**Background**

Cell culture laboratories check living cells every day in closed flasks, dishes and well plates. The cells are nearly transparent and lie on the vessel's floor. These users need a binocular inverted microscope, 40x to 400x, with phase contrast. We expect to sell 2,000 a year.

**Goals**

- Bright field at every power; phase contrast at 100x, 200x and 400x.
- Vessels up to 60 mm high, including standard plates of 127.76 x 85.48 mm.
- Focus on cells lying 0 to 3.5 mm above the stage, readable in steps of 2.5 micrometres or finer. The focus stays where it is left.
- Eye spacings from 55 to 68 mm.
- The lamp goes out within 20 minutes of the user leaving.
- A hand resting with 25 N on the stage or an eyepiece does no harm.

**Constraints**

- Stands on a bench 750 mm deep, under a shelf at 700 mm. It takes at most 350 mm of width with every control at full travel.
- At most 15 kg, so that one person can move it.
- Takes RMS objectives (20.32 x 0.706 mm, 45 mm parfocal), 30 mm eyepieces and 45 mm filters.
- Uses the 12 V, 100 W GY6.35 halogen bulb that customers stock, and our 12 V bench supply with its two-pole GX20 plug.
- Room air of 5 to 40 °C, spilt medium, daily wiping with 70% ethanol.
- Works cost of at most 1,800 euros.
- We machine, assemble and test optics in house. Our suppliers offer forging, sand, investment and die casting, rubber and plastic moulding, sheet metal, extrusion, sintering, turning, gear cutting, glass working, plating, painting and electronics.

The designer's answer:

**What the cells and the bench ask for**

At 400x the objective has an aperture of 0.5. Its depth of focus is about 0.55 / 0.5² = 2.2 micrometres, so a focus division of 2 micrometres suits it. Well plates hold their cells up to 3.5 mm above the stage, so the focus reaches 4 mm up, and 6 mm down. The lamp draws 100 W / 12 V = 8.3 A, which sets the wiring and the cooling.

**Folding the light over the pillar**

Light must come from above, because the objectives look up through the vessel's floor. A straight lamp column is the simplest layout. But the filament sits 172 mm from the hood's mirror and the lamphouse reaches 86 mm beyond it. Stood on end above the mirror at 495 mm, that makes 753 mm, and the shelf is at 700 mm.

So the beam runs level and a mirror turns it down. The eyepieces can reach 386 mm in front of the optical axis, which leaves 364 mm of the bench behind it. The lamphouse needs 260 mm, so it fits on top of the pillar, reaching out behind it.

The condenser ends 72 mm above the stage. It moves 19 mm up and 6 mm down on a brass dovetail.

**Moving the nosepiece, not the stage**

A focusing stage would put the user's hand into the focus drive: 25 N on a pinion of 4 mm radius is 100 N mm, as much as the lightest friction I want there. The stage is therefore fixed, 239 x 200 mm, and a carriage on two bought rail guides lifts the nosepiece.

A standard plate moved 49.5 mm sideways to show its last column overhangs the stage by about 13 mm, with its centre still well supported. A round insert lifts out for washing.

The turret has five RMS holes: four objectives and a plug. Its axis leans 15 degrees, so only the working objective stands upright. A ball drops into a hardened ring every 72 degrees.

**Two micrometres from a 25 mm turn**

A 16-tooth pinion of module 0.5 lifts the rack 25.1 mm a turn, so the coarse knobs cover the 10 mm stroke in less than half a turn. Fine focus needs 125 : 1. In one stage, against a 12-tooth pinion, that means 1,500 teeth of module 0.4, a wheel 600 mm across. Three stages of 12 to 60 teeth fit inside the left coarse knob. The result is 25.1 / 125 = 0.20 mm a turn, and 100 divisions give 2.0 micrometres each.

The last wheel is held only by friction, squeezed by a wave washer under a threaded ring that the user can set. It slips under the coarse knobs and at the end stops, which protects the small teeth. Even 2 kg on the carriage would pull only 20 N x 4 mm = 80 N mm; I estimate the friction at 100 to 300 N mm.

Bearings in the base's side walls would lie in two leaning cast faces. Instead both sit in one 14 mm reamed bore, 90 mm long, through an extruded block that screws to milled ribs.

**One annulus for three objectives**

Phase contrast needs a ring of light in the condenser and a matching ring in each objective. An annulus for each power, plus an open place, makes a four-place slider. At 55 mm pitch it would be 245 mm long and move 82.5 mm each way, reaching 205 mm to either side: 410 mm against the 350 mm allowed.

One annulus of 16 to 19 mm costs less and needs no change between powers. With a 53 mm condenser and a 20 mm objective its image is 6.0 to 7.2 mm, and the 10x ring covers 5.66 to 7.55 mm. The 20x and 40x rings are a half and a quarter of that. The price is a narrow cone at 400x, 9.5 / 53 = 0.18, which gives up some resolution. A second, empty cell is ready for a 4x annulus.

**Eyes that move without losing focus**

Tubes that slide apart lengthen the light path, so each change of spacing would upset the focus. Two arms swinging about the incoming beam keep it constant. The tubes sit 41 mm from the hinge, and swinging each arm between 35.8 and 66.2 degrees gives 48 to 75 mm. A glass cube gives both eyes the same length of glass. The head leans at 45 degrees, fed by one mirror in the base.

**A hundred watts near fingers**

The lamphouse is vented in roof and floor and comes off the hood at a ring dovetail. Heat-absorbing glass protects the filter slider and everything after it. The lamp knobs are phenolic, moulded over stainless screws, because they stand on the hot side. The collector lens is held by a threaded ring, not cement. The casing can still burn a hand: 100 W over its 0.08 m², at 10 W/m²K, is 125 K above the room, less what the vents and the beam carry off. Before release it needs a ventilated guard that stands off it, whose temperature is to be tested. The collector knob is only 2 mm from the hot front wall, so it has to move before a guard fits between them. How the guard lets the lamp door off and keeps the vents free is also still to be worked out.

A 10 A time-lag fuse guards the circuit and is changed from outside. An infrared pair in the front of the base tells the control board whether anyone is there.

**Where the medium goes**

A leaking flask drips through the stage onto the nosepiece. Below it the base has a cast floor with 3 mm kerbs round its openings, a raised glass window over the beam, and an open left side where the liquid runs off.

A flood that gets past the kerbs could fill the base up to the control board, 6 mm above the bottom plate. Four 8 mm holes drain the plate. Water passes such a hole at a head of 4 x 0.072 / (9810 x 0.008) = 0.0037 m, and the plate's thickness gives 2 mm of that, so less than 2 mm should stay on it.

**Thirteen castings, and what surrounds them**

The base, stage, pillar, head, arms, hood, lamphouse and brackets are thirteen die castings in A380 aluminium. At 2,000 a year I expect the dies to pay for themselves, though that is still to be costed: ribs, screw bosses and label fields come free, and only seats, openings and holes are cut. That is what the cost target needs. Sand castings save the dies but want thicker walls and more milling. Iron weighs 2.6 times as much; little more than 1 kg of castings changed to iron would use up the 1.8 kg of mass in hand, and the base alone is heavier than that. Die casting asks for walls of about 2 to 4 mm, draft, and shapes open toward the core.

Optical barrels and rings are turned. Plates are laser cut, and folded where needed. The other knobs and the plastic covers are moulded in ABS. Pinions and gears are hobbed, in steel or brass.

Lenses, prisms, mirrors, irises, rail guides, ball bearings, ball plungers, switches and connectors are bought.

**Building from the open base**

The base first takes its window, sensors, stage and the pillar with the condenser slide. Through its open underside follow the focus block with carriage and rack, then the mirror stand. Sleeve, gears and knobs go in from the sides, then the nosepiece. The bottom plate arrives with switch, sockets, fuse and board already on it. Condenser, illuminator, head and eyepieces come last.

**Against the brief**

- Bright field and phase contrast: optics provided for every power; image quality to be tested.
- Vessel height: met under the condenser, where 66 mm is clear even at its lowest. More than 100 mm behind the axis, the lift knob leaves only about 47 mm. A standard plate reaches back at most 43 + 31.5 = 74 mm, but a 60 mm vessel that reaches the knob doesn't fit. That stays open: the knob and the lower end of the condenser slide, which leaves about 49 mm, have to go higher, or the buyer has to say how far back such vessels reach.
- Focus range: met, 4 mm above the stage.
- Focus steps: met, 2.0 micrometres, read against a flute of the coarse knob, as there is no index mark. Drift: to be tested.
- Eye spacing: met, 48 to 75 mm.
- Lamp off: to be tested; the board is to be set to 15 minutes.
- 25 N hand: to be tested. The insert's lip is only 0.8 mm thick where it is relieved for the 40x objective. On a 30 mm width, 25 x 16 / (30 x 0.8² / 6) = 125 MPa. The plate under the left eyepiece tube sees 25 x 75 / 24.9 = 75 MPa. Both are 6061-T6, which yields at about 275 MPa.
- Bench: met, about 650 mm deep, 597 mm high and 300 mm wide with the slider at both ends, against 750, 700 and 350 mm.
- Mass: met, 13.2 kg against 15 kg. The guard and the drip cover have to share what is left.
- Objectives, eyepieces, filters, bulb and supply plug: met, with 20.32 x 0.706 mm threads 45 mm below the stage top, 30 mm tubes, filter seats of 45.4 and 45.5 mm, a GY6.35 holder and a two-pole GX20 socket.
- Temperature and ethanol: to be tested. In a room at 40 °C the lamphouse could reach 40 + 125 = 165 °C, too hot for the nylon cord bush in its door, which must give way to a heat-resistant one. Bleach must be kept off the aluminium.
- Spilt medium: missed. The base is not sealed, so a flood past the well can get in. The bottom plate drains, but the turret sensor's lead runs down from the well to the control board and can guide drops onto it. Before release the board needs a drip cover, to be proved with the drain holes by a flood test. Its height over the board's parts, and a way out for five cables that leads no water in, are still to be worked out.
- Safe to touch: missed, as the lamphouse can burn a hand. The model still lacks the drip cover, the lamphouse guard and the heat-resistant cord bush.
- Works cost: not costed. Dies, pieces, bought parts and assembly have to be added up against the 1,800 euros before release. Die castings, the single annulus and bought optics serve it.

design.py (build123d, millimetres) builds the pieces and their assembly, and ends with product, the parts list, where each made piece names the folder of its shop programs. Its other words: bodies: what moves as one, the first standing still; joins: how the copies of a body hold; joints: a tree, each at 0 in the pose drawn; after: joints that move first; flexible: thin and springy; stops: copies that meet at the end of a range; couples: gears, screws, belts and cables; followers: pushed along until they touch; springs: their two ends; cables: drawn only; order: each copy with the way it comes from, and how far; show: about six seconds of the product at work; along: threaded on before the wire is fixed; planet: wheels on a carrier; bends: pressed aside as the other moves; carries: the load of its use; yearly: how many are made in a year; spec: the ratings, loads, sizes and flows of such a product; harnesses: wires and cables with their ends, holds and runs, cut to length. Part 1 of 4:

FILE: design.py
"""Inverted phase contrast microscope, 40x to 400x. The optical axis is z; +x runs from the eyepieces to the lamphouse."""
from functools import cache
from math import acos, asin, cos, degrees, hypot, pi, radians, sin, sqrt, tan

from build123d import *


# Stand
RIM_Z, PLATE_T, WALL, BASE_WALL = 3, 2, 3, 4
FLOOR_Z = RIM_Z + PLATE_T
BASE_FRONT, BASE_REAR, BASE_HALF, FLARE_HALF, TOWER_HALF = -194, 146, 57, 100, 58
SIDE_LEAN, FRONT_LEAN, SHOULDER_SLOPE, NOSE_R = 3, 11, 26, 31
LEDGE_Z, DECK_Z, SHOULDER_Z, POST_Z, STEP_X, TOWER_X = 72, 130, 148, 191, -84, 112
ARCH_X, ARCH_Z, ARCH_R, STRAP_X, STRAP_W = 55, 106, 51.5, 84, 20
BAY_Z, BAY_W, BAY_H = 91, 52, 40
WELL_Z, KERB_Z, WINDOW_Z, STAND_Z = 114.5, 117.5, 121, 101  # floor under the nosepiece, its kerbs, and the seat of the mirror stand below it
STAGE_Z, STAGE_T, STAGE_FRONT, STAGE_L, STAGE_W, INSERT_D, INSERT_T = 207, 8, -101, 239, 200, 112, 2
PILLAR_X, PILLAR_D, PILLAR_HALF, PILLAR_H = 145, 31, 25, 261

# Focus drive
FOCUS_X, FOCUS_Z, FOCUS_DOWN, FOCUS_UP = -100, 65, 6, 4  # from focus on the stage top; the cells in a well plate lie up to 3.5 above it
RACK_MODULE, PINION_TEETH = 0.5, 16
GEAR_MODULE, SMALL_TEETH, LARGE_TEETH, GEAR_SHIFT, BACKLASH = 0.4, 12, 60, 0.3, 0.04  # three stages of 5 : 1
PINION_R = RACK_MODULE * PINION_TEETH / 2
GEAR_SPAN = GEAR_MODULE * (SMALL_TEETH + LARGE_TEETH) / 2
SEAT_Y, RING_Y, WAVE_Y, SUN_Y, HUB_Y, HUB_T, COARSE_Y, FINE_Y = 53, 56.5, 62, 63.9, 69, 4, 84, 98  # outward along the focus axis
WHEEL_YS, GEAR_T, WAVE_H = (77, 73.2), 3, 0.9
BLOCK_T, BLOCK_W, RAIL_Y, RAIL_Z, GUIDE_H, CARRIAGE_T, STOP_Z, STOP_D = 20, 90, 15, -14, 10, 8, -38, 8  # heights from the focus axis
BLOCK_TOP, BLOCK_LOW, BLOCK_BORE = 12, -46, 14

# Nosepiece and imaging path
PARFOCAL, RMS_D, RMS_PITCH, RMS_L = 45, 20.32, 0.706, 4.8  # RMS objective thread, 0.8 inch x 36
WORKING = {4: 12.6, 10: 4.1, 20: 4.7, 40: 3}  # working distance of each power
TURRET_TILT, TURRET_R, TURRET_T, SEAT_R, PLACES, DETENT_R, MAGNET_R = 15, 45, 14, 27, 5, 41, 34
BRACKET_Z, BRACKET_TOP = 124, 144
TUBE_F, CONDENSER_F = 200, 53  # focal lengths
ANNULUS, RING_MARGIN = (16, 19), 1  # diameters of the Ph1 annulus, and what the phase rings cover beyond them
MIRROR_Z, TUBE_LENS_Z, RELAY_Z, PRISM = 18, 57, 146, 18  # the image is relayed 1 : 1 to the eyepieces' field stops

# Head: z runs along the beam from the seat, x up and back
HEAD_X, HEAD_TILT, HEAD_L, CHIN, BROW, HEAD_HALF, MOUNT_T = -127, 45, 157, -53, 32.5, 38, 8
EAR_X, EAR_Y, EAR_T = -55, 31, 2
ARM_Z, ARM_H, ARM_R, ARM_HALF, KNUCKLE_R, LID_T, TUBE_L = 164, 66, 41, 21.5, 16, 3, 39
EYES, EYES_MIN, EYES_MAX = 62, 48, 75
SPINDLE_D, SPINDLE_Z, HINGE_L = 30, 136, 10  # bearings of the binocular in the head and of one arm on the other

# Condenser: heights from the top of its arm
CONDENSER_Z, CONDENSER_WD, CONDENSER_R, SPIGOT_R, SCREW_Z, CENTRING_ANGLE, KEY_ANGLE = 339, 72, 39, 23.5, -8, 117, 135
SLIDER_Z, SLIDER_T, SLIDER_W, SLIDER_L, SLIDER_PITCH, DETENT_Y, SLIDER_STOP = 9, 6, 48, 190, 55, 8, 88.5
IRIS_D, IRIS_T, IRIS_Z, IRIS_SWING = 60, 6, 22, 45
SLIDE_X, SLIDE_H, LIFT_X, LIFT_Z, LOCK_X, LOCK_Z = 127, 77, 126, -57, 133.5, -23
DOVETAIL_Z, DOVETAIL_L, DOVETAIL_T, DOVETAIL_HALF, RACK_SCREW = -32, 116, 8, 15, 54

# Illuminator: hood from where the beam turns down, lamphouse from the filament
LAMP_X, LAMP_Z = 172, 495
HOOD_FRONT, HOOD_REAR, HOOD_HALF, HOOD_LOW, HOOD_TOP, FILTER_X, FILTER_T, FILTER_H = -52, 108, 38, -39, 38, 76, 10, 56
NECK_X, COLLECTOR_X, COLLECTOR_TRAVEL = 112, 123.5, 2
HOUSE_FRONT, HOUSE_REAR, HOUSE_HALF, HOUSE_LOW, HOUSE_TOP, RIB_PITCH = -36, 59, 54, -32, 100, 7
SHIFT_Z, TILT_Z, LATCH_Z, GUIDE_Z, CORD_X, CORD_Z = 4, 31, 56, -7, 17, -16
COLLECTOR_GRIP, SHIFT_GRIP, TILT_GRIP = 30, 10, 13  # heights of the knobs
CORE_D, GRIP_CAP = 7, 4  # the knurled heads in them, and the cover over these

# Electrics
ROCKER_X, ROCKER_Y, ROCKER_Z, BUTTON_X, BUTTON_Z, WHEEL_X, WHEEL_Y, POT_Z = 23, -51, 21, -146, 39, -122, -37, 24
SENSOR_Y, SENSOR_Z, DISPLAY_X = 5.5, 80, -60
PANEL_X, SOCKET_Y, SOCKET_Z, FUSE_Z = 141, 52, 25, 51
BOARD_X, BOARD_L, BOARD_W, BOARD_T, STANDOFF_H = 75, 80, 60, 1.6, 6

X, Y, Z = Vector(1, 0, 0), Vector(0, 1, 0), Vector(0, 0, 1)
CUT, KEEP, SIDES = Mode.SUBTRACT, Mode.INTERSECT, (-1, 1)
PITCH = {2: 0.4, 2.5: 0.45, 3: 0.5, 4: 0.7, 5: 0.8, 6: 1}
CLEARANCE = {2: 2.4, 2.5: 2.9, 3: 3.4, 4: 4.5, 5: 5.5, 6: 6.6}


# ---------------------------------------------------------------- Features, used inside a BuildPart

def slope(angle):
    return tan(radians(angle))


def polar(radius, angle, *rest):
    return (radius * cos(radians(angle)), radius * sin(radians(angle)), *rest)


def aim(at, along, across=None):
    return Plane(origin=at, x_dir=across, z_dir=along).location


def rect(x0, x1, y0, y1, *corner):
    return [(x0, y0, *corner), (x1, y0, *corner), (x1, y1, *corner), (x0, y1, *corner)]


def both(half):
    """An outline that is symmetric about its x axis."""
    return half + [(x, -y, *corner) for x, y, *corner in half[::-1] if y]


def outline(points):
    """A face through (x, y); a third number rounds that corner, or chamfers it if negative."""
    anticlockwise = sum(a[0] * b[1] - a[1] * b[0] for a, b in zip(points, points[1:] + points[:1])) > 0
    with BuildSketch() as sketch:
        Polygon(*[p[:2] for p in (points if anticlockwise else points[::-1])], align=None)
        for x, y, size in (p for p in points if len(p) > 2):
            corner = sketch.vertices().sort_by_distance((x, y))[0]
            fillet(corner, size) if size > 0 else chamfer(corner, -size)
    return sketch.face()


def pad(points, start, end, draft=0, plane=Plane.XY, mode=Mode.ADD):
    extrude(plane.offset(start) * outline(points), amount=end - start, taper=draft, mode=mode)


def blend(*levels, mode=Mode.ADD):
    loft([Pos(0, 0, z) * outline(points) for z, points in levels], ruled=True, mode=mode)


def turned(profile, mode=Mode.ADD):
    revolve(Plane.XZ * outline(profile), Axis.Z, mode=mode)


def bosses(points, d, tip, root, draft=1.5, mode=Mode.ADD):
    """Upright cones, d across at the tip and growing toward the root."""
    height = abs(root - tip)
    with Locations(*[aim((p[0], p[1], (tip + root) / 2), Z * (root - tip)) for p in points]):
        Cone(d / 2, d / 2 + height * slope(draft), height, mode=mode)


def stud(d, pitch, tip, shoulder):
    """Profile of an outside thread, from its chamfered tip to the relief at its shoulder."""
    way, root = (1 if shoulder > tip else -1), d / 2 - 0.7 * pitch
    relief = shoulder - way * 2 * pitch
    return [(root, tip), (d / 2, tip + way * 0.7 * pitch), (d / 2, relief), (root, relief), (root, shoulder)]


def holes(points, along, d, depth, **more):
    return [dict(at=tuple(p), along=tuple(along), d=d, depth=depth, **more) for p in points]


def clear(points, along, m, depth, sunk=False):
    return holes(points, along, CLEARANCE[m], depth, **({"countersink": round(2.24 * m, 2)} if sunk else {}))


def tapped(points, along, m, depth, pitch=None):
    pitch = pitch or PITCH[m]
    core = round(m - pitch, 2 if m < 4 else 1) if m < 14 else int(2 * (m - pitch) + 0.6) / 2
    return holes(points, along, core, depth + 3 * pitch, tap=m, tap_depth=depth, pitch=pitch)


def reamed(points, along, d, depth):
    return holes(points, along, round(d - 0.2, 1) if d < 13 else round(d) - 0.5, depth, ream=d)


def drill(table):
    cutters = []
    for hole in table:
        r, depth, sink, size = hole["d"] / 2, hole["depth"], hole.get("countersink", 0) / 2, hole.get("tap", hole.get("ream", 0)) / 2
        end = hole.get("tap_depth", depth - 0.5)
        mouth = [(sink, 0), (r, sink - r)] if sink else [(size, 0), (size, end), (r, end)] if size else [(r, 0)]
        section = [(0, -1), (mouth[0][0], -1), *mouth, (r, depth), (0, depth + 0.6 * r)]
        cutters.append(aim(hole["at"], hole["along"]) * Solid.revolve(Plane.XZ * outline(section), 360, Axis.Z))
    if cutters:
        add(cutters, mode=CUT)


def gear(module, teeth, shift, start, end):
    """Involute teeth of 20 degrees, the first on +x."""
    pitch = module * teeth / 2
    base, root, tip = pitch * cos(radians(20)), pitch - (1.25 - shift) * module, pitch + (1 + shift) * module
    roll = lambda r: degrees(tan(acos(base / r)) - acos(base / r))
    half = lambda r: degrees((module * (pi / 2 + 2 * shift * slope(20)) - BACKLASH) / (2 * pitch)) + roll(pitch) - roll(r)
    foot = max(base, root)
    radii = (foot, (foot + tip) / 2, tip)
    with BuildLine(mode=Mode.PRIVATE) as tooth:
        for s in SIDES:
            ThreePointArc(*[polar(r, s * half(r)) for r in radii])
            if root < foot:
                Line(polar(root, s * half(foot)), polar(foot, s * half(foot)))
        CenterArc((0, 0), tip, -half(tip), 2 * half(tip))
        CenterArc((0, 0), root, half(foot), 360 / teeth - 2 * half(foot))
    rim = Wire([place * edge for place in PolarLocations(0, teeth) for edge in tooth.edges()])
    extrude(Pos(0, 0, start) * Face(rim), amount=end - start, dir=Z)


def rack_gaps(pitch_x, first, last):
    """Tooth gaps of a rack along z, whose teeth point to -x."""
    half = lambda x: RACK_MODULE * pi / 4 + BACKLASH / 2 - x * slope(20)
    gap = outline(both([(x, half(x)) for x in (-1.2 * RACK_MODULE, 1.25 * RACK_MODULE)]))
    extrude([Plane.XZ * (Pos(pitch_x, k * pi * RACK_MODULE) * gap) for k in range(first, last + 1)], amount=10, both=True, mode=CUT)


def lathe_piece(profile, table=()):
    with BuildPart() as piece:
        turned(profile)
        drill(table)
    return piece.part


def flat_piece(points, start, end, table=(), plane=Plane.XY):
    with BuildPart() as piece:
        pad(points, start, end, plane=plane)
        drill(table)
    return piece.part


def level(points, z):
    return [(p[0], p[1], z) for p in points]


def side(z):
    """Half width of the base at a height."""
    return BASE_HALF - (z - RIM_Z) * slope(SIDE_LEAN)


def front(z):
    return BASE_FRONT + (z - RIM_Z) * slope(FRONT_LEAN)


def on_side(x, z):
    return Pos(x, -side(z), z) * Rot(90 - SIDE_LEAN, 0, 0)


def point(frame, *at):
    return (frame * Pos(*at)).position


def way(frame, along=Z):
    return point(frame, *along) - frame.position


HEAD = Pos(HEAD_X, 0, MIRROR_Z - HEAD_X * slope(HEAD_TILT)) * Rot(0, -HEAD_TILT, 0)
TURRET = Pos(0, 0, STAGE_Z - PARFOCAL) * Rot(-TURRET_TILT, 0, 0) * Pos(0, SEAT_R, 0)
FOCUS = Pos(FOCUS_X, 0, FOCUS_Z)
LEFT, RIGHT = FOCUS * Rot(-90, 0, 0), FOCUS * Rot(90, 0, 0)
PILLAR, CONDENSER, HOOD, LAMP = Pos(PILLAR_X, 0, POST_Z), Pos(0, 0, CONDENSER_Z), Pos(0, 0, LAMP_Z), Pos(LAMP_X, 0, LAMP_Z)
BUTTON, BAY = on_side(BUTTON_X, BUTTON_Z), on_side(0, BAY_Z)
SENSORS = [Pos(front(SENSOR_Z), s * SENSOR_Y, SENSOR_Z) * Rot(0, FRONT_LEAN - 90, 0) for s in SIDES]


# ---------------------------------------------------------------- Stand and stage

STOCK = 0.5  # on cast faces that are milled
PLATE_SCREWS = [(x, s * y) for x, y in ((-172, 45), (-55, 48), (122, 90)) for s in SIDES]
STAGE_SCREWS = {m: [(x, s * y) for s in SIDES] for m, x, y in ((4, -94.75, 20), (5, 129, 42))}  # by their thread
ARCH_PEGS = [(5, 0), (15, 0)]
PILLAR_SCREWS = [(x, s * 13) for x in (8, 21) for s in SIDES]
MOUNT_SCREWS = [(-30, 0), (10, -24), (10, 24)]
FEET = [(x, s * y) for x, y in ((-159, 45), (133.5, 87)) for s in SIDES]
BLOCK_SCREWS = [(FOCUS_X + x, s * 39.5) for x in (-16, -32) for s in SIDES]
MIRROR_SCREWS, LEAD_PORT = [(-26, 0), (38, -12), (38, 12)], (-32, 27)
BAY_WINDOW = rect(-BAY_W / 2, BAY_W / 2, BAY_Z - BAY_H / 2, BAY_Z + BAY_H / 2, 4.5)
DISPLAY_SLOT = rect(DISPLAY_X - 4, DISPLAY_X + 4, -21, 21, 3.5)
EARS = [(EAR_X, s * EAR_Y, EAR_T) for s in SIDES]
BASE_TAPS = tapped([point(HEAD, x, y, 0) for x, y, _ in EARS], -way(HEAD), 4, 9)
BASE_HOLES = (tapped(level(PLATE_SCREWS, FLOOR_Z), Z, 4, 8) + [h for m, at in STAGE_SCREWS.items() for h in clear(level(at, POST_Z), -Z, m, 8)]
              + clear([(PILLAR_X + x, y, POST_Z) for x, y in PILLAR_SCREWS], -Z, 5, 8) + holes([(STRAP_X + x, y, ARCH_Z + ARCH_R) for x, y in ARCH_PEGS], -Z, 3, 5)
              + tapped([point(HEAD, x, y, 0) for x, y in MOUNT_SCREWS], -way(HEAD), 4, 8) + BASE_TAPS
              + holes([HEAD.position], -way(HEAD), 25, 7) + holes([BUTTON.position], -way(BUTTON), 16.5, 6) + holes([s.position for s in SENSORS], -way(SENSORS[0]), 5.1, 6)
              + [h for s in SIDES for h in holes([(FOCUS_X, s * side(FOCUS_Z), FOCUS_Z)], Y * -s, 17, 5)]
              + tapped(level(BLOCK_SCREWS, FOCUS_Z + BLOCK_TOP), Z, 4, 9.5) + tapped(level(MIRROR_SCREWS, STAND_Z), Z, 4, 8.5))


@cache
def base_body(w, stock=0):
    """The outside of the base, or with a wall w the room inside it."""
    top, roof = POST_Z + stock - 1.5 * w, 1.5 * w - stock
    hull = lambda z: both([(front(z) + w, side(z) - w, NOSE_R - w), (130, side(z) - w)])
    rear = lambda z: BASE_REAR - w - (z - RIM_Z) * slope(1)
    tower = lambda z, half: rect(TOWER_X + w - (POST_Z - z) * slope(1), rear(z), w - half, half - w, 5 - w)
    flare = lambda z, x, half: both([(0, side(z) - 4 - w), (48 + w / 2, side(z) - 1 - w, 70 + w), (x + w / 2, half - w, 5 - w), (rear(z), half - w, 5 - w)])
    with BuildPart() as body:
        blend((RIM_Z, hull(RIM_Z)), (170, hull(170)))
        shoulder = Plane((STEP_X - 3, 0, SHOULDER_Z), z_dir=(-slope(SHOULDER_SLOPE), 0, 1)).offset(-w)
        split(bisect_by=shoulder, keep=Keep.BOTTOM)
        fillet(body.faces().filter_by(shoulder).edges().sort_by(Axis.X)[:-1], 8 - w)
        pad([(STEP_X - w - 1.2, 175), (STEP_X - w, DECK_Z - w), (ARCH_X + 2 - w / 2, DECK_Z - w), (STRAP_X - 2 - 1.6 * w, ARCH_Z), (140, ARCH_Z), (140, 175)], -70, 70, plane=Plane.XZ, mode=CUT)  # deck
        pad(rect(-170, STEP_X - 2 - w, w - HEAD_HALF - 1.5, HEAD_HALF + 1.5 - w, 6 - w), 95, 175, 1.2)  # neck under the head
        split(bisect_by=Plane(HEAD).offset(-roof), keep=Keep.BOTTOM)
        split(bisect_by=Plane(point(HEAD, BROW - w, 0, 0), z_dir=(0.1, 0, 1)), keep=Keep.BOTTOM)
        pad(rect(-103 + w, STEP_X - 2.5 - w, w - 34, 34 - w, 5.5 - w), 140, top, 1)  # front post of the stage
        with BuildPart() as arch:
            with Locations(aim((ARCH_X + 35, 0, ARCH_Z), X, -Z)):
                Cylinder(ARCH_R - w, 70)
            split(bisect_by=Plane((ARCH_X + w, 0, ARCH_Z), z_dir=(1, 0, -slope(2))))
        blend((RIM_Z, flare(RIM_Z, 100, FLARE_HALF)), (LEDGE_Z - w, flare(LEDGE_Z - w, TOWER_X - 3, 77 + w / 3)))
        blend((LEDGE_Z - w, tower(LEDGE_Z - w, 77 + w / 3)), (150, tower(150, TOWER_HALF + 1)), (top, tower(top, TOWER_HALF)))
        pad(rect(120, PILLAR_X + PILLAR_D + 3.5 - w, w - PILLAR_HALF - 3.5, PILLAR_HALF + 3.5 - w, 7.5 - w), RIM_Z, top, 1)  # under the pillar
    return body.part


def nosepiece_well():
    with BuildPart() as well:  # open on the left, where spills run off
        pad([(STEP_X + 1.5, -44, 3), (26, -44, 3), (26, -20, 3), (48, -20, 3), (48, 70), (STEP_X + 1.5, 70)], WELL_Z, 160, -1)
        pad(rect(-90, -67.5, -33, 33, 4), WELL_Z, KERB_Z, 3, mode=CUT)  # kerbs round the carriage, the beam and the probe's lead
        bosses([(0, 0)], 30, WINDOW_Z, WELL_Z, 3, CUT)
        bosses([LEAD_PORT], 22, KERB_Z, WELL_Z, 3, CUT)
    return well.part


def well_tray():
    with BuildPart() as tray:  # walls and floor of the well
        front_wall = [(STEP_X - 1.5, 70), (STEP_X - 1.5, 29.5), (-70.7, 29.5, 1.5), (-70.7, -29.5, 1.5), (STEP_X - 1.5, -29.5), (STEP_X - 1.5, -70)]
        pad([*front_wall, (29, -70), (29, -23, 2), (51, -23, 6), (51, 70)], WELL_Z - WALL, DECK_Z, -1.5)
        bosses([(0, 0)], 21, DECK_Z, WELL_Z - WALL, 3.5, CUT)
        bosses([LEAD_PORT], 14, DECK_Z, WELL_Z - WALL, 4, CUT)
    return tray.part


def base_notches():
    with BuildPart() as notches:
        for x, half, high in ((WHEEL_X, 20, 19), (ROCKER_X, 12, 33)):
            pad(rect(x - half, x + half, -70, -45), 0, high, 2)
        for y, high in ((-SOCKET_Y, FUSE_Z + 9), (SOCKET_Y, SOCKET_Z + 17)):  # for the sockets and the fuse
            pad(rect(135, 155, y - 18, y + 18), 0, high, 2)
    return notches.part


def make_base(machined=True):
    stock = 0 if machined else STOCK
    with BuildPart() as base:
        add(base_body(0, stock))
        with BuildPart(mode=CUT):
            add(base_body(BASE_WALL))
            for x, y in PLATE_SCREWS:  # screw ribs, which run out into the leaning walls
                pad(rect(x - 3.5, x + 3.5, *sorted((y * (1 - 3.5 / abs(y)), y * 1.2)), 3), FLOOR_Z, DECK_Z, -0.5, mode=CUT)
            for x, y in BLOCK_SCREWS:  # ribs that carry the focus block
                pad(rect(x - 3.5, x + 3.5, *sorted((y * (1 - 3.5 / abs(y)), y * 1.5)), 3), FOCUS_Z + BLOCK_TOP - STOCK, SHOULDER_Z, -0.5, mode=CUT)
            add(well_tray(), mode=CUT)
            bosses(MIRROR_SCREWS, 8, STAND_Z - stock, WELL_Z, mode=CUT)
        add([nosepiece_well(), base_notches()], mode=CUT)
        pad(rect(100, TOWER_X + 0.3, -29, 29), 163, 200, -1, mode=CUT)  # blind port in the tower
        if machined:
            pad(BAY_WINDOW, 45, 60, plane=Plane.XZ, mode=CUT)
            pad(DISPLAY_SLOT, -7, 1, plane=Plane(HEAD), mode=CUT)
            with Locations(*level(BLOCK_SCREWS, FOCUS_Z + BLOCK_TOP - 1)):  # spot faces
                Cylinder(8, 2, mode=CUT)
            drill(BASE_HOLES)
    return base.part


POT_SCREWS = [(WHEEL_X - 36, WHEEL_Y + y) for y in (3, 12)]
BOARD_SCREWS = [(a * (BOARD_L / 2 - 4), b * (BOARD_W / 2 - 4)) for a in SIDES for b in SIDES]
STANDOFFS = [(BOARD_X + x, y) for x, y in BOARD_SCREWS]
DRAINS = [(x, s * y) for x, y in ((-79, 15), (65, 42)) for s in SIDES]  # below the carriage's opening, and beside the control board
PLATE_FIXING, POT_FIXING = clear(level(PLATE_SCREWS, RIM_Z), Z, 4, 3), clear(level(POT_SCREWS, RIM_Z), Z, 3, 3)
BEND = 2 * PLATE_T  # outer radius of the plate's bends
TABS = [(aim((ROCKER_X, ROCKER_Y, ROCKER_Z), -Y, Z), 13, 18), (aim((PANEL_X, -SOCKET_Y, SOCKET_Z), X, Z), 17, 35), (aim((PANEL_X, SOCKET_Y, SOCKET_Z), X, Z), 17, 18)]  # outer face, half width, top
FUSE = aim((PANEL_X, -SOCKET_Y, FUSE_Z), X, Z)


def make_bottom_plate():
    with BuildPart() as plate:
        pad(both([(BASE_FRONT + 5, 52.4, NOSE_R - 4), (52, 52.4, 20), (103, 94.5, 3), (PANEL_X, 94.5, 3)]), RIM_Z, FLOOR_Z)
        for face, half, top in TABS:
            low, across = RIM_Z - face.position.Z, Plane(face * Rot(90, 0, 0))
            pad(rect(low - 1, low + 3, -BEND - 2, 9), -half - 2, half + 2, plane=across, mode=CUT)
            pad([(low, -BEND - 2), (low, 0, BEND), (top, 0), (top, -PLATE_T), (low + PLATE_T, -PLATE_T, PLATE_T), (low + PLATE_T, -BEND - 2)], -half, half, plane=across)
        with Locations(TABS[0][0]):
            Box(19.4, 13, 6, mode=CUT)
        with Locations(TABS[1][0], TABS[2][0]):
            Cylinder(10.1, 6, mode=CUT)
        drill(PLATE_FIXING + POT_FIXING + holes(level(STANDOFFS, RIM_Z), Z, 4.2, 3) + holes(level(DRAINS, RIM_Z), Z, 8, 3) + holes([FUSE.position], -X, 12.2, 3))
    return plate.part


def make_side_cover():
    with BuildPart() as cover:
        pad(rect(-31, 31, -27, 27, 3), 0, 4, 3)
        pad(rect(-33.5, 33.5, -9, 9, 2), 0, 4, 3)
        fillet(cover.faces().sort_by(Axis.Z)[-1].edges(), 0.8)
        pad(rect(-29, 29, -25, 25, 1.5), 0, 2, 3, mode=CUT)
        pad(rect(-4, 4, -4, 4, 1), 3.6, 5, mode=CUT)
        for s in SIDES:
            pad(rect(*sorted((s * 18, s * 32)), -7.5, 7.5, 3), 4, 4.8, 10)  # finger pad
            pad(rect(-18, 18, *sorted((s * (BAY_H / 2 - 1.3), s * (BAY_H / 2 - 0.1)))), 2, -2, 1.5)  # locating rib
            edge = BAY_W / 2 - 0.1
            hook = [(edge - 1.4, 2), (edge - 1.1, -7), (edge - 0.3, -7), (edge + 0.5, -5), (edge + 0.5, -BASE_WALL - 0.5), (edge, 0.1 - BASE_WALL), (edge, 0), (edge + 0.6, 0), (edge + 0.6, 2)]
            pad([(s * x, z) for x, z in hook], -3, 3, plane=Plane.XZ)  # the barb's ramp takes up the wall's scatter and lets go under a pull
    return cover.part


def make_arch_cover():
    with BuildPart() as cover:  # lies on the arch without a recess
        with BuildSketch(Plane.YZ):
            Circle(ARCH_R + 1.6)
            with Locations(*[(s * (ARCH_R - 0.5 - z * z / 100), z) for s in SIDES for z in (4, 7, 10, 13)]):
                Rectangle(5, 1.5)  # grip ribs
            Circle(ARCH_R, mode=CUT)
            split(bisect_by=Plane.XZ.offset(-2), keep=Keep.BOTTOM)
        extrude(amount=STRAP_W)
        pad(rect(0, STRAP_W, -60, 60), 0, 60, 0.6, mode=KEEP)
        bosses(ARCH_PEGS, 2.4, ARCH_R - 3.5, ARCH_R + 0.5)
    return cover.part


STAGE_OUTLINE = rect(STAGE_FRONT, STAGE_FRONT + STAGE_L, -STAGE_W / 2, STAGE_W / 2, 1.5)
STAGE_RIBS = [rect(STAGE_FRONT + 1, -87, -94, 94, 2), rect(TOWER_X, 136, -TOWER_HALF, TOWER_HALF, 2)]
STAGE_HOLES = [h for m, at in STAGE_SCREWS.items() for h in tapped(level(at, POST_Z - STAGE_Z), Z, m, 9)]


def make_stage(machined=True):
    foot, grown = POST_Z - STAGE_Z, lambda shape, by: rect(shape[0][0] - by, shape[2][0] + by, shape[0][1] - by, shape[2][1] + by, 2)
    with BuildPart() as stage:
        pad(STAGE_OUTLINE, STOCK, -STAGE_T, 1.5)
        pad(grown(STAGE_OUTLINE, -WALL), -STAGE_T, -4.5, 5, mode=CUT)
        for rib in STAGE_RIBS:
            pad(rib, -4, foot - STOCK, 2)
            pad(grown(rib, -2.8), foot - STOCK, -4.5, 3, mode=CUT)
        for m, points in STAGE_SCREWS.items():
            for x, y in points:
                pad(rect(x - m, x + 6, y - m, y + m, 1), foot - STOCK, -4, -1.5)
            bosses(points, m - 2.2, -5, foot - STOCK, 2, CUT)  # cored for the tap drill
        bosses([(0, 0)], INSERT_D - 6, STOCK, -STAGE_T, 4, CUT)
        if machined:
            pad(grown(STAGE_OUTLINE, 1), foot, 0, mode=KEEP)
            Cylinder(INSERT_D / 2 + 0.15, 2 * INSERT_T, mode=CUT)
            drill(STAGE_HOLES)
    return stage.part


RELIEF_D, RELIEF = 84, 1.2  # under the insert, for the 40x to swing through at the top of the focus


def make_stage_insert(machined=True):
    with BuildPart() as insert:
        turned(rect(0, INSERT_D / 2, 0, INSERT_T))
        pad(both([(-46, 12, 2), (0, 26, 2), (46, 12, 2)]), 0, INSERT_T, mode=CUT)
        if machined:
            Cylinder(RELIEF_D / 2, 2 * RELIEF, mode=CUT)
    return insert.part


BRIDGE_SCREWS = [(x, s * 20.5) for x in (-22, 22) for s in SIDES]
BACK_SCREWS = [(PILLAR_D, 0, 3.5), *[(PILLAR_D, s * 21, PILLAR_H - 24) for s in SIDES]]
RAIL_HEIGHT = CONDENSER_Z + DOVETAIL_Z - POST_Z
DOVETAIL_SCREWS = (-35, 35)
PILLAR_HOLES = (tapped(level(PILLAR_SCREWS, 0), Z, 5, 10) + tapped(level(BRIDGE_SCREWS, PILLAR_H), -Z, 4, 6) + tapped(BACK_SCREWS, -X, 3, 6)
                + tapped([(0, 0, RAIL_HEIGHT + z) for z in (*DOVETAIL_SCREWS, -RACK_SCREW, RACK_SCREW)], X, 3, 8))


def pillar_room():
    with BuildPart() as room:
        pad(rect(-22, 22, 7, PILLAR_H - 30, 3), PILLAR_D, WALL, 2, Plane.YZ)
        pad(rect(-17, 17, PILLAR_H - 40, PILLAR_H + 20), PILLAR_D, WALL, 2, Plane.YZ)
        pad(rect(-17, 17, PILLAR_H - 8, PILLAR_H + 20), PILLAR_D, -34, 2, Plane.YZ)
    return room.part


def make_pillar(machined=True):
    with BuildPart() as pillar:
        pad(rect(-PILLAR_HALF, PILLAR_HALF, -1, PILLAR_H + 1.5), PILLAR_D, -37, 1, Plane.YZ)
        pad([(0, -5), (0, PILLAR_H - 11, 12), (-40, PILLAR_H - 10), (-40, -5)], -30, 30, plane=Plane.XZ, mode=CUT)
        add(pillar_room(), mode=CUT)
        pad(rect(-5, 5, RAIL_HEIGHT - 60, RAIL_HEIGHT + 60, 3), WALL, 6.5, 5, Plane.YZ)  # land for the rail's screws
        if machined:
            pad(rect(-50, 50, -30, 30), 0, PILLAR_H, mode=KEEP)
            drill(PILLAR_HOLES)
    return pillar.part


def make_pillar_back():
    table = clear([(1, y, z) for _, y, z in BACK_SCREWS], -X, 3, 2)
    return flat_piece(rect(0.5 - PILLAR_HALF, PILLAR_HALF - 0.5, 0.3, PILLAR_H - 0.5, 1), 0, 1, table, Plane.YZ)


# ---------------------------------------------------------------- Focus drive; its round pieces run along z from the middle of the base

GUIDE_X, RAIL_L = BLOCK_T / 2 + GUIDE_H, 40
RAIL_HOLES, SPOT_FACE = (-16, 4), 0.5
RAIL_SCREWS = [(BLOCK_T / 2, s * RAIL_Y, RAIL_Z + z) for s in SIDES for z in RAIL_HOLES]
GUIDE_SCREWS = clear([(GUIDE_X + CARRIAGE_T, s * RAIL_Y + a * 7.5, RAIL_Z + b * 5) for s in SIDES for a in SIDES for b in SIDES], -X, 3, 9)
RACK_SCREWS = clear([(GUIDE_X + CARRIAGE_T, 0, z) for z in (-7.5, 0.5)], -X, 3, 9, sunk=True)
BRACKET_SCREWS = [(GUIDE_X + CARRIAGE_T / 2, s * 19) for s in SIDES]
RACK_GROOVE, RACK_GROOVE_X = rect(-5.5, 5.5, -22, 20, 4.5), 2.5
FOCUS_BLOCK = [(BLOCK_T / 2, BLOCK_TOP), (-38, BLOCK_TOP), (-38, 0), (-BLOCK_T / 2, 0), (-BLOCK_T / 2, -10), (-8, -12), (-8, BLOCK_LOW), (BLOCK_T / 2, BLOCK_LOW)]
BLOCK_FIXING = clear([(x - FOCUS_X, y, 0) for x, y in BLOCK_SCREWS], Z, 4, BLOCK_TOP + 1)
SLEEVE_SCREWS, SLEEVE_R = [(0, s * 34) for s in SIDES], BLOCK_BORE / 2 - 0.01
BLOCK_HOLES = (holes(level(SLEEVE_SCREWS, BLOCK_LOW), Z, 5.5, 28) + tapped(level(SLEEVE_SCREWS, BLOCK_LOW + 28), Z, 5, 13.5) + reamed([(0, BLOCK_W / 2, 0)], -Y, BLOCK_BORE, BLOCK_W + 2)
               + tapped(RAIL_SCREWS, -X, 3, 7) + BLOCK_FIXING + reamed([(BLOCK_T / 2, 0, STOP_Z)], -X, STOP_D - 0.03, BLOCK_T))
SLEEVE_START, SLEEVE_END, SLEEVE_FLAT, FLAT_END, JOURNAL_D = 9, HUB_Y - 0.1, 7.1, SUN_Y + 0.4, 6.6
ARBORS = [polar(GEAR_SPAN, a) for a in (30, -30)]
KNOB_SCREWS = [polar(22, a) for a in (90, 180, 270)]
HUB_HOLES = reamed([(0, 0, HUB_T)], -Z, 6, 6) + reamed(level(ARBORS, HUB_T), -Z, 3.5, 6) + tapped(level(KNOB_SCREWS, HUB_T), -Z, 3, 5.5)
FINE_D, FINE_END, FINE_FLAT, FINE_SET = 3.9, FINE_Y - 3, 1.55, COARSE_Y + 5.8


def make_focus_block():
    with BuildPart() as block:  # both bearings of the pinion sit in its one bore
        pad(FOCUS_BLOCK, -BLOCK_W / 2, BLOCK_W / 2, plane=Plane.XZ)
        pad(RACK_GROOVE, RACK_GROOVE_X, BLOCK_T, plane=Plane.YZ, mode=CUT)
        drill(BLOCK_HOLES)
    return block.part


def make_carriage(machined=True):
    with BuildPart() as carriage:
        pad(rect(-28, 28, -50, BRACKET_Z - FOCUS_Z + (0 if machined else STOCK)), GUIDE_X, GUIDE_X + CARRIAGE_T, plane=Plane.YZ)
        for window in (rect(-13, 13, 5, 51, 4), rect(-6, 6, STOP_Z - STOP_D / 2 - FOCUS_UP, STOP_Z + STOP_D / 2 + FOCUS_DOWN, 2)):  # for the beam and the stop pin
            pad(window, 0, 40, plane=Plane.YZ, mode=CUT)
        if machined:
            with Locations(*[aim(hole["at"], X) for hole in GUIDE_SCREWS]):
                Cylinder(3, 2 * SPOT_FACE, mode=CUT)
            drill(CARRIAGE_HOLES)
    return carriage.part


CARRIAGE_HOLES = GUIDE_SCREWS + RACK_SCREWS + tapped(level(BRACKET_SCREWS, BRACKET_Z - FOCUS_Z), -Z, 4, 12)
FOCUS_RACK_HOLES = tapped([(GUIDE_X, *h["at"][1:]) for h in RACK_SCREWS], -X, 3, 9.5)
FOCUS_RACK, FOCUS_GAPS = (PINION_R - RACK_MODULE, GUIDE_X, -11.2, 11.8), (-6, 7)


def make_focus_rack():
    with BuildPart() as rack:
        pad(rect(*FOCUS_RACK), -4, 4, plane=Plane.XZ)
        rack_gaps(PINION_R, *FOCUS_GAPS)
        drill(FOCUS_RACK_HOLES)
    return rack.part


def make_focus_sleeve():
    with BuildPart() as sleeve:
        turned([(5, SLEEVE_START), (SLEEVE_R, SLEEVE_START, -0.5), (SLEEVE_R, SEAT_Y), *stud(16, 0.75, SEAT_Y, WAVE_Y - 0.5),
                (8.48, WAVE_Y - 0.5), (8.48, SUN_Y + GEAR_T), (10.5, SUN_Y + GEAR_T), (10.5, SLEEVE_END), (5, SLEEVE_END)])
        pad(rect(SLEEVE_FLAT, 10, -10, 10), SEAT_Y - 1, FLAT_END, mode=CUT)
    return sleeve.part


def make_keyed_washer():
    with BuildPart() as washer:  # keeps the slipping sun gear from turning the torque ring
        turned(rect(8.7, 12, 0, 1))
        pad(rect(SLEEVE_FLAT + 0.2, 10, -6, 6), 0, 1)
    return washer.part


def make_focus_pinion():
    end, r = HUB_Y + HUB_T, JOURNAL_D / 2 - 0.02
    with BuildPart() as pinion:
        turned([(0, end), (3.01, end, -0.3), (3.01, HUB_Y), (4.98, HUB_Y), (4.98, 13), (r, 13), (r, -HUB_Y), (3.01, -HUB_Y), (3.01, -end, -0.3), (0, -end)])
        gear(RACK_MODULE, PINION_TEETH, 0, -5, 5)
        Hole(2)
    return pinion.part


def make_torque_ring():
    return lathe_piece([(8, RING_Y), (34, RING_Y, -0.5), (34, WAVE_Y, -0.5), (8.6, WAVE_Y), (8.6, WAVE_Y - 1.5), (8, WAVE_Y - 1.5)])


COLLAR_START = 24


def make_focus_collar():
    r = JOURNAL_D / 2
    return lathe_piece([(r, COLLAR_START), (SLEEVE_R, COLLAR_START, -0.5), (SLEEVE_R, RING_Y - 0.5), (34, RING_Y - 0.5, -0.5), (34, WAVE_Y - 1, -0.5), (7, WAVE_Y - 1), (7, SLEEVE_END), (r, SLEEVE_END)])


def make_knob_hub():
    return lathe_piece(rect(0, 28, 0, HUB_T), HUB_HOLES)


def make_gear_wheel(bore=3):
    with BuildPart() as wheel:
        gear(GEAR_MODULE, LARGE_TEETH, -GEAR_SHIFT, 0, GEAR_T)
        Hole(bore / 2)
    return wheel.part


def make_sun_gear():
    return make_gear_wheel(17)


FIRST_TEETH, SECOND_TEETH, FINE_TEETH = (HUB_Y + HUB_T + 0.1, WHEEL_YS[0]), (SUN_Y, SLEEVE_END), (WHEEL_YS[0] - 0.4, WHEEL_YS[0] + GEAR_T + 0.6)
FINE_SOCKET = reamed([(0, 0, FINE_TEETH[0])], Z, 2.2, 8)


def arbor(profile, teeth, table=()):
    with BuildPart() as piece:
        turned(profile)
        gear(GEAR_MODULE, SMALL_TEETH, GEAR_SHIFT, *teeth)
        drill(table)
    return piece.part


def make_first_arbor():
    tip = COARSE_Y - 2.2
    return arbor([(0, HUB_Y), (1.73, HUB_Y), (1.73, WHEEL_YS[0]), (1.51, WHEEL_YS[0]), (1.51, tip, -0.3), (0, tip)], FIRST_TEETH)


def make_second_arbor():
    tip = WHEEL_YS[1] + GEAR_T
    return arbor([(0, SUN_Y), (1.73, SUN_Y), (1.73, WHEEL_YS[1]), (1.51, WHEEL_YS[1]), (1.51, tip, -0.3), (0, tip)], SECOND_TEETH)


def flatted(shaft, z):
    with BuildPart() as piece:  # for a fine knob's set screw
        add(shaft)
        pad(rect(-FINE_D, -FINE_FLAT, -FINE_D, FINE_D), z - 2, z + 2, mode=CUT)
    return piece.part


def make_fine_pinion():
    return flatted(arbor(rect(0, FINE_D / 2, FINE_TEETH[0], FINE_END), FINE_TEETH, FINE_SOCKET), FINE_SET)


def make_fine_shaft():
    shoulder = FINE_TEETH[0]
    return flatted(lathe_piece([(0, -FINE_END), (FINE_D / 2, -FINE_END), (FINE_D / 2, shoulder), (1.11, shoulder), (1.11, shoulder + 6, -0.2), (0, shoulder + 6)]), -FINE_SET)


def flutes(count, r0, r1, z0, z1, size, depth):
    """Round flutes in a cone from r0 at z0 to r1 at z1."""
    cutter = Solid.make_cylinder(size, z1 - z0 + 2, Plane((r0 + size - depth, 0, z0), z_dir=(r1 - r0, 0, z1 - z0)))
    with PolarLocations(0, count):
        add(cutter, mode=CUT)


KNOB_RIM = WAVE_Y + 1.2
KNOB_ROOM = [(0, KNOB_RIM), (30.7, KNOB_RIM), (28, COARSE_Y - 2, 0.8), (0, COARSE_Y - 2)]


def make_coarse_knob():
    with BuildPart() as knob:
        turned([(3.5, KNOB_RIM), (33, KNOB_RIM), (30, COARSE_Y, 0.8), (3.5, COARSE_Y)])
        turned(KNOB_ROOM, CUT)
        flutes(28, 32.8, 30, KNOB_RIM + 1.5, COARSE_Y, 4, 0.6)
        bosses(KNOB_SCREWS, 7, HUB_Y + HUB_T, COARSE_Y - 1)
        bosses(KNOB_SCREWS, CLEARANCE[3], HUB_Y, COARSE_Y, 0.6, CUT)
        bosses(KNOB_SCREWS, 2.72, COARSE_Y - 2, COARSE_Y, 45, CUT)
    return knob.part


FINE_RIM, LUG_R = COARSE_Y + 0.3, 8
FINE_HOLES = holes([(21, 0, FINE_SET)], -X, 3.2, 4) + tapped([(LUG_R, 0, FINE_SET)], -X, 3, 7.2)


def make_fine_knob(ticks=0, machined=True):
    with BuildPart() as knob:
        z, r, seat = FINE_RIM, FINE_D / 2 + 0.06, COARSE_Y + WAVE_H
        turned([(0, FINE_Y - 0.4), (8, FINE_Y - 0.4), (8.3, FINE_Y), (19.8, FINE_Y, 2), (21, z + 2.3), (28.3, z + 1.5), (28.4, z), (18.8, z), (17.8, FINE_Y - 2.2, 1),
                (5.8, FINE_Y - 2.2), (5.6, seat), (3.35, seat), (3.3, z), (r + 0.11, z), (r, FINE_END + 0.3), (0, FINE_END + 0.3)])
        pad(rect(4.2, LUG_R, -3, 3, 1), seat + 1.5, FINE_Y - 2, -1)  # lug for the set screw
        flutes(48, 20.3, 19.8, z + 8, FINE_Y, 1, 0.35)
        if ticks:  # 2 micrometres each
            with PolarLocations(26.5, ticks), Locations((0, 0, z + 2.4)):
                Box(2.6, 0.5, 2, mode=CUT)
        if machined:
            drill(FINE_HOLES)
    return knob.part


def make_fine_dial(machined=True):
    return make_fine_knob(100, machined)


# ---------------------------------------------------------------- Nosepiece, objectives and the optics in the base

TRACK_R, TRACK_T, TRACK_STOCK = 37, 1.4, 0.3
PAD_Z, BEARING_Z, NOSE_GAP = -TURRET_T - 0.4, -11, 0.15  # a plunger is screwed in to this gap, so that its ball seats under preload
SEATS = [Rot(0, 0, -360 * k / PLACES) * Pos(0, -SEAT_R, 0) * Rot(TURRET_TILT, 0, 0) for k in range(PLACES)]
POWER_SEAT = {4: 1, 10: 0, 20: 4, 40: 3}
DIMPLES = [polar(DETENT_R, 180 + 360 * k / PLACES, -TURRET_T) for k in range(PLACES)]
MAGNETS = [polar(MAGNET_R, 162 + 360 * k / PLACES, -TURRET_T + 0.2 + 0.6 * k) for k in range(PLACES)]  # the depth codes the place
MAGNET_HOLES = [h for m in MAGNETS for h in holes(level([m], -TURRET_T), Z, 3.1, m[2] + TURRET_T + 2)]
RMS_HOLES = [h for seat in SEATS for h in holes([seat.position], -way(seat), 19.5, 18, tap=RMS_D, tap_depth=7, pitch=RMS_PITCH)]
RMS_STUD = [(0, -RMS_L), *stud(RMS_D, RMS_PITCH, -RMS_L, 0)]
RIM_FLUTES = [polar(TURRET_R + 2.2, 10 * k) for k in range(36)]
PIVOT, PLUNGER, PROBE = (TURRET * Pos(p[0], p[1], PAD_Z) for p in ((0, 0), DIMPLES[0], MAGNETS[0]))
BRACKET_FIXING = clear([(FOCUS_X + x, y, BRACKET_TOP) for x, y in BRACKET_SCREWS], -Z, 4, 21, sunk=True)
PAD_HOLES = holes([PIVOT.position], -way(TURRET), 6.1, 5) + tapped([PLUNGER.position], -way(TURRET), 4, 15) + holes([PROBE.position], -way(TURRET), 5.1, 15)


def make_turret(machined=True):
    with BuildPart() as turret:
        cone = lambda r: (r, 0.8 - (r - SEAT_R) * slope(TURRET_TILT))
        turned([(8, -TURRET_T), (TRACK_R, -TURRET_T), (TRACK_R, TRACK_T - TURRET_T), (TURRET_R, TRACK_T - TURRET_T, -0.4), cone(TURRET_R), cone(13),
                (9.51, cone(13)[1]), (9.51, BEARING_Z), (8, BEARING_Z)])
        if machined:
            with Locations(*SEATS), Locations((0, 0, 2)):
                Cylinder(12.3, 4, mode=CUT)
            with Locations(*RIM_FLUTES):
                Cylinder(3, 40, mode=CUT)
            drill(RMS_HOLES + MAGNET_HOLES)
    return turret.part


DETENT_HOLES = holes(level(DIMPLES, TRACK_T + TRACK_STOCK), -Z, 1.8, 3)


def make_detent_ring(stock=0):
    return lathe_piece(rect(TRACK_R + 0.1, TURRET_R - 1, -stock, TRACK_T + stock), DETENT_HOLES)  # hardened track of the turret's ball


def make_turret_pivot():
    return lathe_piece([(3.1, PAD_Z), (6.4, PAD_Z), (6.4, BEARING_Z), (5, BEARING_Z), (5, BEARING_Z + 9.8, -0.3), (3.1, BEARING_Z + 9.8)])


def bracket_body(w, stock=0):
    with BuildPart() as body:
        pad(rect(STEP_X + 2.2 + w, 24 - w, w - 43, 44 - w, 4 - w), BRACKET_Z, BRACKET_TOP - w, 1.2 + w / 2)
        extrude(Plane(TURRET).offset(PAD_Z - 1.5 - w) * outline(rect(-53 - w, 60, -70, 70)), amount=30, taper=-3, mode=CUT)
        with BuildPart() as seat:
            bosses([tuple(PIVOT.position)], 2 * (TURRET_R - w) - 2, 160, BRACKET_Z, 2)
            split(bisect_by=Plane(PIVOT).offset(stock - w), keep=Keep.BOTTOM)
    return body.part


def make_nosepiece_bracket(machined=True):
    with BuildPart() as bracket:
        add(bracket_body(0, 0 if machined else STOCK))
        pad([(-23, -42, 1), (23, -42, 3), (23, -27, 1), (19, -27, 1), (19, -38, 1), (-23, -38, 1)], BRACKET_TOP, 153, 2)  # finger guard
        with BuildPart(mode=CUT):
            add(bracket_body(WALL))
            bosses([h["at"] for h in BRACKET_FIXING], 8, BRACKET_Z, 150, 2, CUT)
            for place, d in ((PLUNGER, 6.4), (PROBE, 7)):
                bosses([tuple(point(place, 0, 0, -5.5))], d, place.position.Z - 8, 150, 2, CUT)
        bosses([(0, 0)], 20, 135, 160, 3, CUT)  # light passage
        if machined:
            drill(BRACKET_FIXING + PAD_HOLES)
    return bracket.part


def sleeve_length(power):
    return 26 if power == 4 else 35


def lens_seat(power):
    return PARFOCAL - WORKING[power] - 6.5


def objective_holes(power):
    tip = PARFOCAL - WORKING[power]
    return holes([(0, 0, -RMS_L)], Z, 13, RMS_L + tip - 4.5) + holes([(0, 0, tip)], -Z, 9 if power == 4 else 6, 4)


def make_objective(power):
    tip, collar, seat = PARFOCAL - WORKING[power], sleeve_length(power) + 1, lens_seat(power)
    bore = [(0, seat), (7.5, seat), (7.5, -RMS_L, -0.4)]  # its shoulder sets the lens group parfocal
    return lathe_piece([*RMS_STUD[1:], (11, 0), (11, collar), (9, collar), (9, tip - 3), (5.5, tip), (0, tip), *bore], objective_holes(power))

def make_objective_sleeve(power):
    return lathe_piece([(11.02, 0.2), (12, 0.2), (12, sleeve_length(power), -0.5), (11.02, sleeve_length(power))])


def ringed_disc(d, ring):
    with BuildPart() as disc:  # the ring in its coat is drawn 0.02 deep
        turned(rect(0, d / 2, 0, 1))
        turned(rect(ring[0] / 2, ring[1] / 2, 0.98, 1), CUT)
    return disc.part


def phase_ring(power):
    """Diameters of the quarter-wave ring, which covers the annulus as condenser and objective image it."""
    return [round((d + s * RING_MARGIN) * TUBE_F / power / CONDENSER_F, 2) for s, d in zip(SIDES, ANNULUS)]


def make_phase_plate(power):
    return ringed_disc(14.9, phase_ring(power))


def make_turret_plug():
    return lathe_piece([*RMS_STUD, (11.5, 0), (11.5, 4, -0.5), (0, 4)])


MIRROR = Pos(0, 0, MIRROR_Z) * Rot(0, -HEAD_TILT / 2, 0) * Pos(0, 0, -3)
STAND_W, STAND_T, LENS_SEAT, LAND = 48, 8, 25.06, (-14, 15.5)
STAND_BORES = [(26, STAND_Z, STAND_Z - STAND_T - 0.5), (22, TUBE_LENS_Z + 3, TUBE_LENS_Z - 4.5), (LENS_SEAT, TUBE_LENS_Z + 3, TUBE_LENS_Z)]  # size, top, bottom
STAND_HOLES = holes(level(MIRROR_SCREWS, STAND_Z - STAND_T), Z, 5.5, STAND_T + 1)  # oversize, for sliding the stand until the field is centred


def mirror_land(x, stock=0):
    return x, round(MIRROR.position.Z + (x - MIRROR.position.X) * slope(HEAD_TILT / 2) + stock, 2)


def stand_section(stock=0):
    flange, foot = STAND_Z - STAND_T, FLOOR_Z + 1.5
    return [(LAND[0], foot), (32, foot), (32, flange), (44, flange), (44, STAND_Z + stock), (-32, STAND_Z + stock), (-32, flange), (24, flange),
            (24, TUBE_LENS_Z + 3), (-16, TUBE_LENS_Z + 3), (-16, TUBE_LENS_Z - 4), (24, TUBE_LENS_Z - 4), (24, MIRROR_Z), (LAND[1], MIRROR_Z), *[mirror_land(x, stock) for x in LAND[::-1]]]


def make_mirror_stand():
    with BuildPart() as stand:
        add(flat_piece(stand_section(), -STAND_W / 2, STAND_W / 2, STAND_HOLES, Plane.XZ))
        for d, top, bottom in STAND_BORES:
            turned(rect(0, d / 2, bottom, top), CUT)
    return stand.part


# ---------------------------------------------------------------- Binocular head

SPREAD, SPREAD_MIN, SPREAD_MAX = (degrees(asin(eyes / 2 / ARM_R)) for eyes in (EYES, EYES_MIN, EYES_MAX))
KNUCKLE_H, ARM_WALL, ARM_STEP, STOP_R = ARM_H / 2 - 0.5, 2.5, 22, 12.3
LEFT_ARM = HEAD * Pos(0, 0, ARM_Z) * Rot(0, 0, 180 - SPREAD)
RIGHT_ARM = HEAD * Pos(0, 0, ARM_Z + ARM_H) * Rot(180, 0, 0) * Rot(0, 0, 180 - SPREAD)
TUBES = [HEAD * Pos(*polar(ARM_R, 180 + s * SPREAD, ARM_Z + ARM_H + LID_T)) for s in SIDES]
EYEPIECES = [tube * Pos(0, 0, TUBE_L) for tube in TUBES]
FACE_SCREWS = [(0, s * 23) for s in SIDES]
HEAD_LOCK = clear([(22, HEAD_HALF - 0.1, MOUNT_T / 2)], -Y, 3, 4, sunk=True)
HEAD_HOLES = tapped(level(FACE_SCREWS, HEAD_L), -Z, 3, 4.5) + clear(EARS, -Z, 4, 3) + HEAD_LOCK
MOUNT_FIXING = clear(level(MOUNT_SCREWS, MOUNT_T), -Z, 4, 9)
MOUNT_HOLES = MOUNT_FIXING + tapped([Vector(HEAD_LOCK[0]["at"]) - Y * 2.8], -Y, 3, 8.5)
FACE_HOLES = clear(level(FACE_SCREWS, LID_T), -Z, 3, 4, sunk=True)
CAP_SCREWS = [(ARM_R + 14.5, s * 14.5) for s in SIDES]
LID_SCREWS = CAP_SCREWS + [(15, s * 14) for s in SIDES]


def head_section(z, w=0):
    t = z / HEAD_L
    return both([(CHIN + 19 * t + w, HEAD_HALF - 5 * t - w, 26 - 4 * t - w), (BROW - 8 * t - w, HEAD_HALF - 5 * t - w, 4 - w)])


def make_head(machined=True):
    with BuildPart() as head:
        blend((0, head_section(0)), (HEAD_L, head_section(HEAD_L)))
        for x, y, _ in EARS:
            pad(rect(x - 5.5, x + 28, y - 5.5, y + 5.5, 5), 0, EAR_T, 3)
        blend((0, head_section(0, 2.5)), (HEAD_L - WALL, head_section(HEAD_L - WALL, 2.5)), mode=CUT)
        bosses([(0, 0)], SPINDLE_D + 6.5, SPINDLE_Z, HEAD_L - 1, 1.2)
        bosses([(0, 0)], SPINDLE_D - 2.1, HEAD_L, SPINDLE_Z, 2.1, CUT)
        if machined:
            Hole(SPINDLE_D / 2)
            drill(HEAD_HOLES)
    return head.part


def make_head_mount():
    with BuildPart() as mount:
        pad(head_section(MOUNT_T, 2.7), 0, MOUNT_T)
        Hole(15.3)
        drill(MOUNT_HOLES)
    return mount.part


def make_head_plate():
    with BuildPart() as plate:
        pad(head_section(HEAD_L, 0.6), 0, LID_T)
        Hole(18.3)
        drill(FACE_HOLES)
    return plate.part


def thumbscrew(m, length, thread, head_d, head_h):
    """The head stands on z = 0."""
    relief = thread - length + 2 * PITCH[m]
    shank = [*stud(m, PITCH[m], -length, relief), (m / 2, relief), (m / 2, 0)] if relief < -1 else stud(m, PITCH[m], -length, 0)
    return lathe_piece([(0, -length), *shank, (head_d / 2, 0, -0.4), (head_d / 2, head_h, -0.6), (0, head_h)])


def make_head_screw():
    return thumbscrew(4, 9, 7.4, 10, 8)


def arm_section(w=0):
    tangent = degrees(acos((KNUCKLE_R - ARM_HALF) / ARM_R))
    with BuildSketch() as section:
        Circle(KNUCKLE_R - w)
        add(outline(both([(0, 0), polar(KNUCKLE_R - w, tangent), (ARM_R, ARM_HALF - w), (ARM_R + ARM_HALF - w, ARM_HALF - w, 16 - w)])))
    return section.face()


def arm_body(w):
    with BuildPart() as body:
        extrude(arm_section(w), amount=ARM_H - 1.2 * w, taper=0.6 + w / 4)
        step = [(-30, -30), (11 + w, -30), (ARM_STEP + w, -4, 8), (ARM_STEP + w, ARM_HALF + 3 - w, 24 - w), (60, ARM_HALF + 3 - w), (60, 30), (-30, 30)]
        pad(step, KNUCKLE_H - 1.2 * w, ARM_H + 1, -1 - w / 3, mode=CUT)  # room for the other arm's knuckle
    return body.part


LEFT_ARM_HOLES = (tapped([(0, 0, KNUCKLE_H)], -Z, 16, HINGE_L + 1.5, 0.5) + reamed([(-STOP_R, 0, KNUCKLE_H)], -Z, 2.98, 10) + holes([(ARM_R, 0, ARM_H)], -Z, 24, 4)
                  + tapped(level(CAP_SCREWS, ARM_H), -Z, 2, 6) + tapped(level(LID_SCREWS, 0), Z, 2, 6))
RIGHT_ARM_HOLES = reamed([(0, 0, KNUCKLE_H)], -Z, 17, HINGE_L + 2) + tapped(level(CAP_SCREWS, 0), Z, 2, 6)


@cache
def arm_casting():
    with BuildPart() as arm:
        add(arm_body(0))
        with BuildPart(mode=CUT):
            add(arm_body(ARM_WALL))
            bosses(LID_SCREWS, 5, 0, ARM_H, 1.2, CUT)
        bosses([(0, 0)], 21.4, KNUCKLE_H - HINGE_L, KNUCKLE_H - 1, 1.8)  # hub of the hinge
        bosses([(0, 0)], 14, KNUCKLE_H - WALL, KNUCKLE_H - HINGE_L, 3.6, CUT)
        with Locations(*[(ARM_R + ARM_HALF - 41.3, 0, z) for z in (15, 27, 39, 51)]):  # finger grooves
            add(Solid.revolve(Plane.XZ * Pos(48, 0) * Face(Wire.make_circle(8)), 120, Axis.Z).rotate(Axis.Z, -60), mode=CUT)
    return arm.part


def make_left_arm(machined=True):
    with BuildPart() as arm:
        add(arm_casting())
        bosses([(-STOP_R, 0)], 5.6, KNUCKLE_H - 8, KNUCKLE_H - 1)  # seat of the spacing pin
        drill(LEFT_ARM_HOLES * machined)
    return arm.part
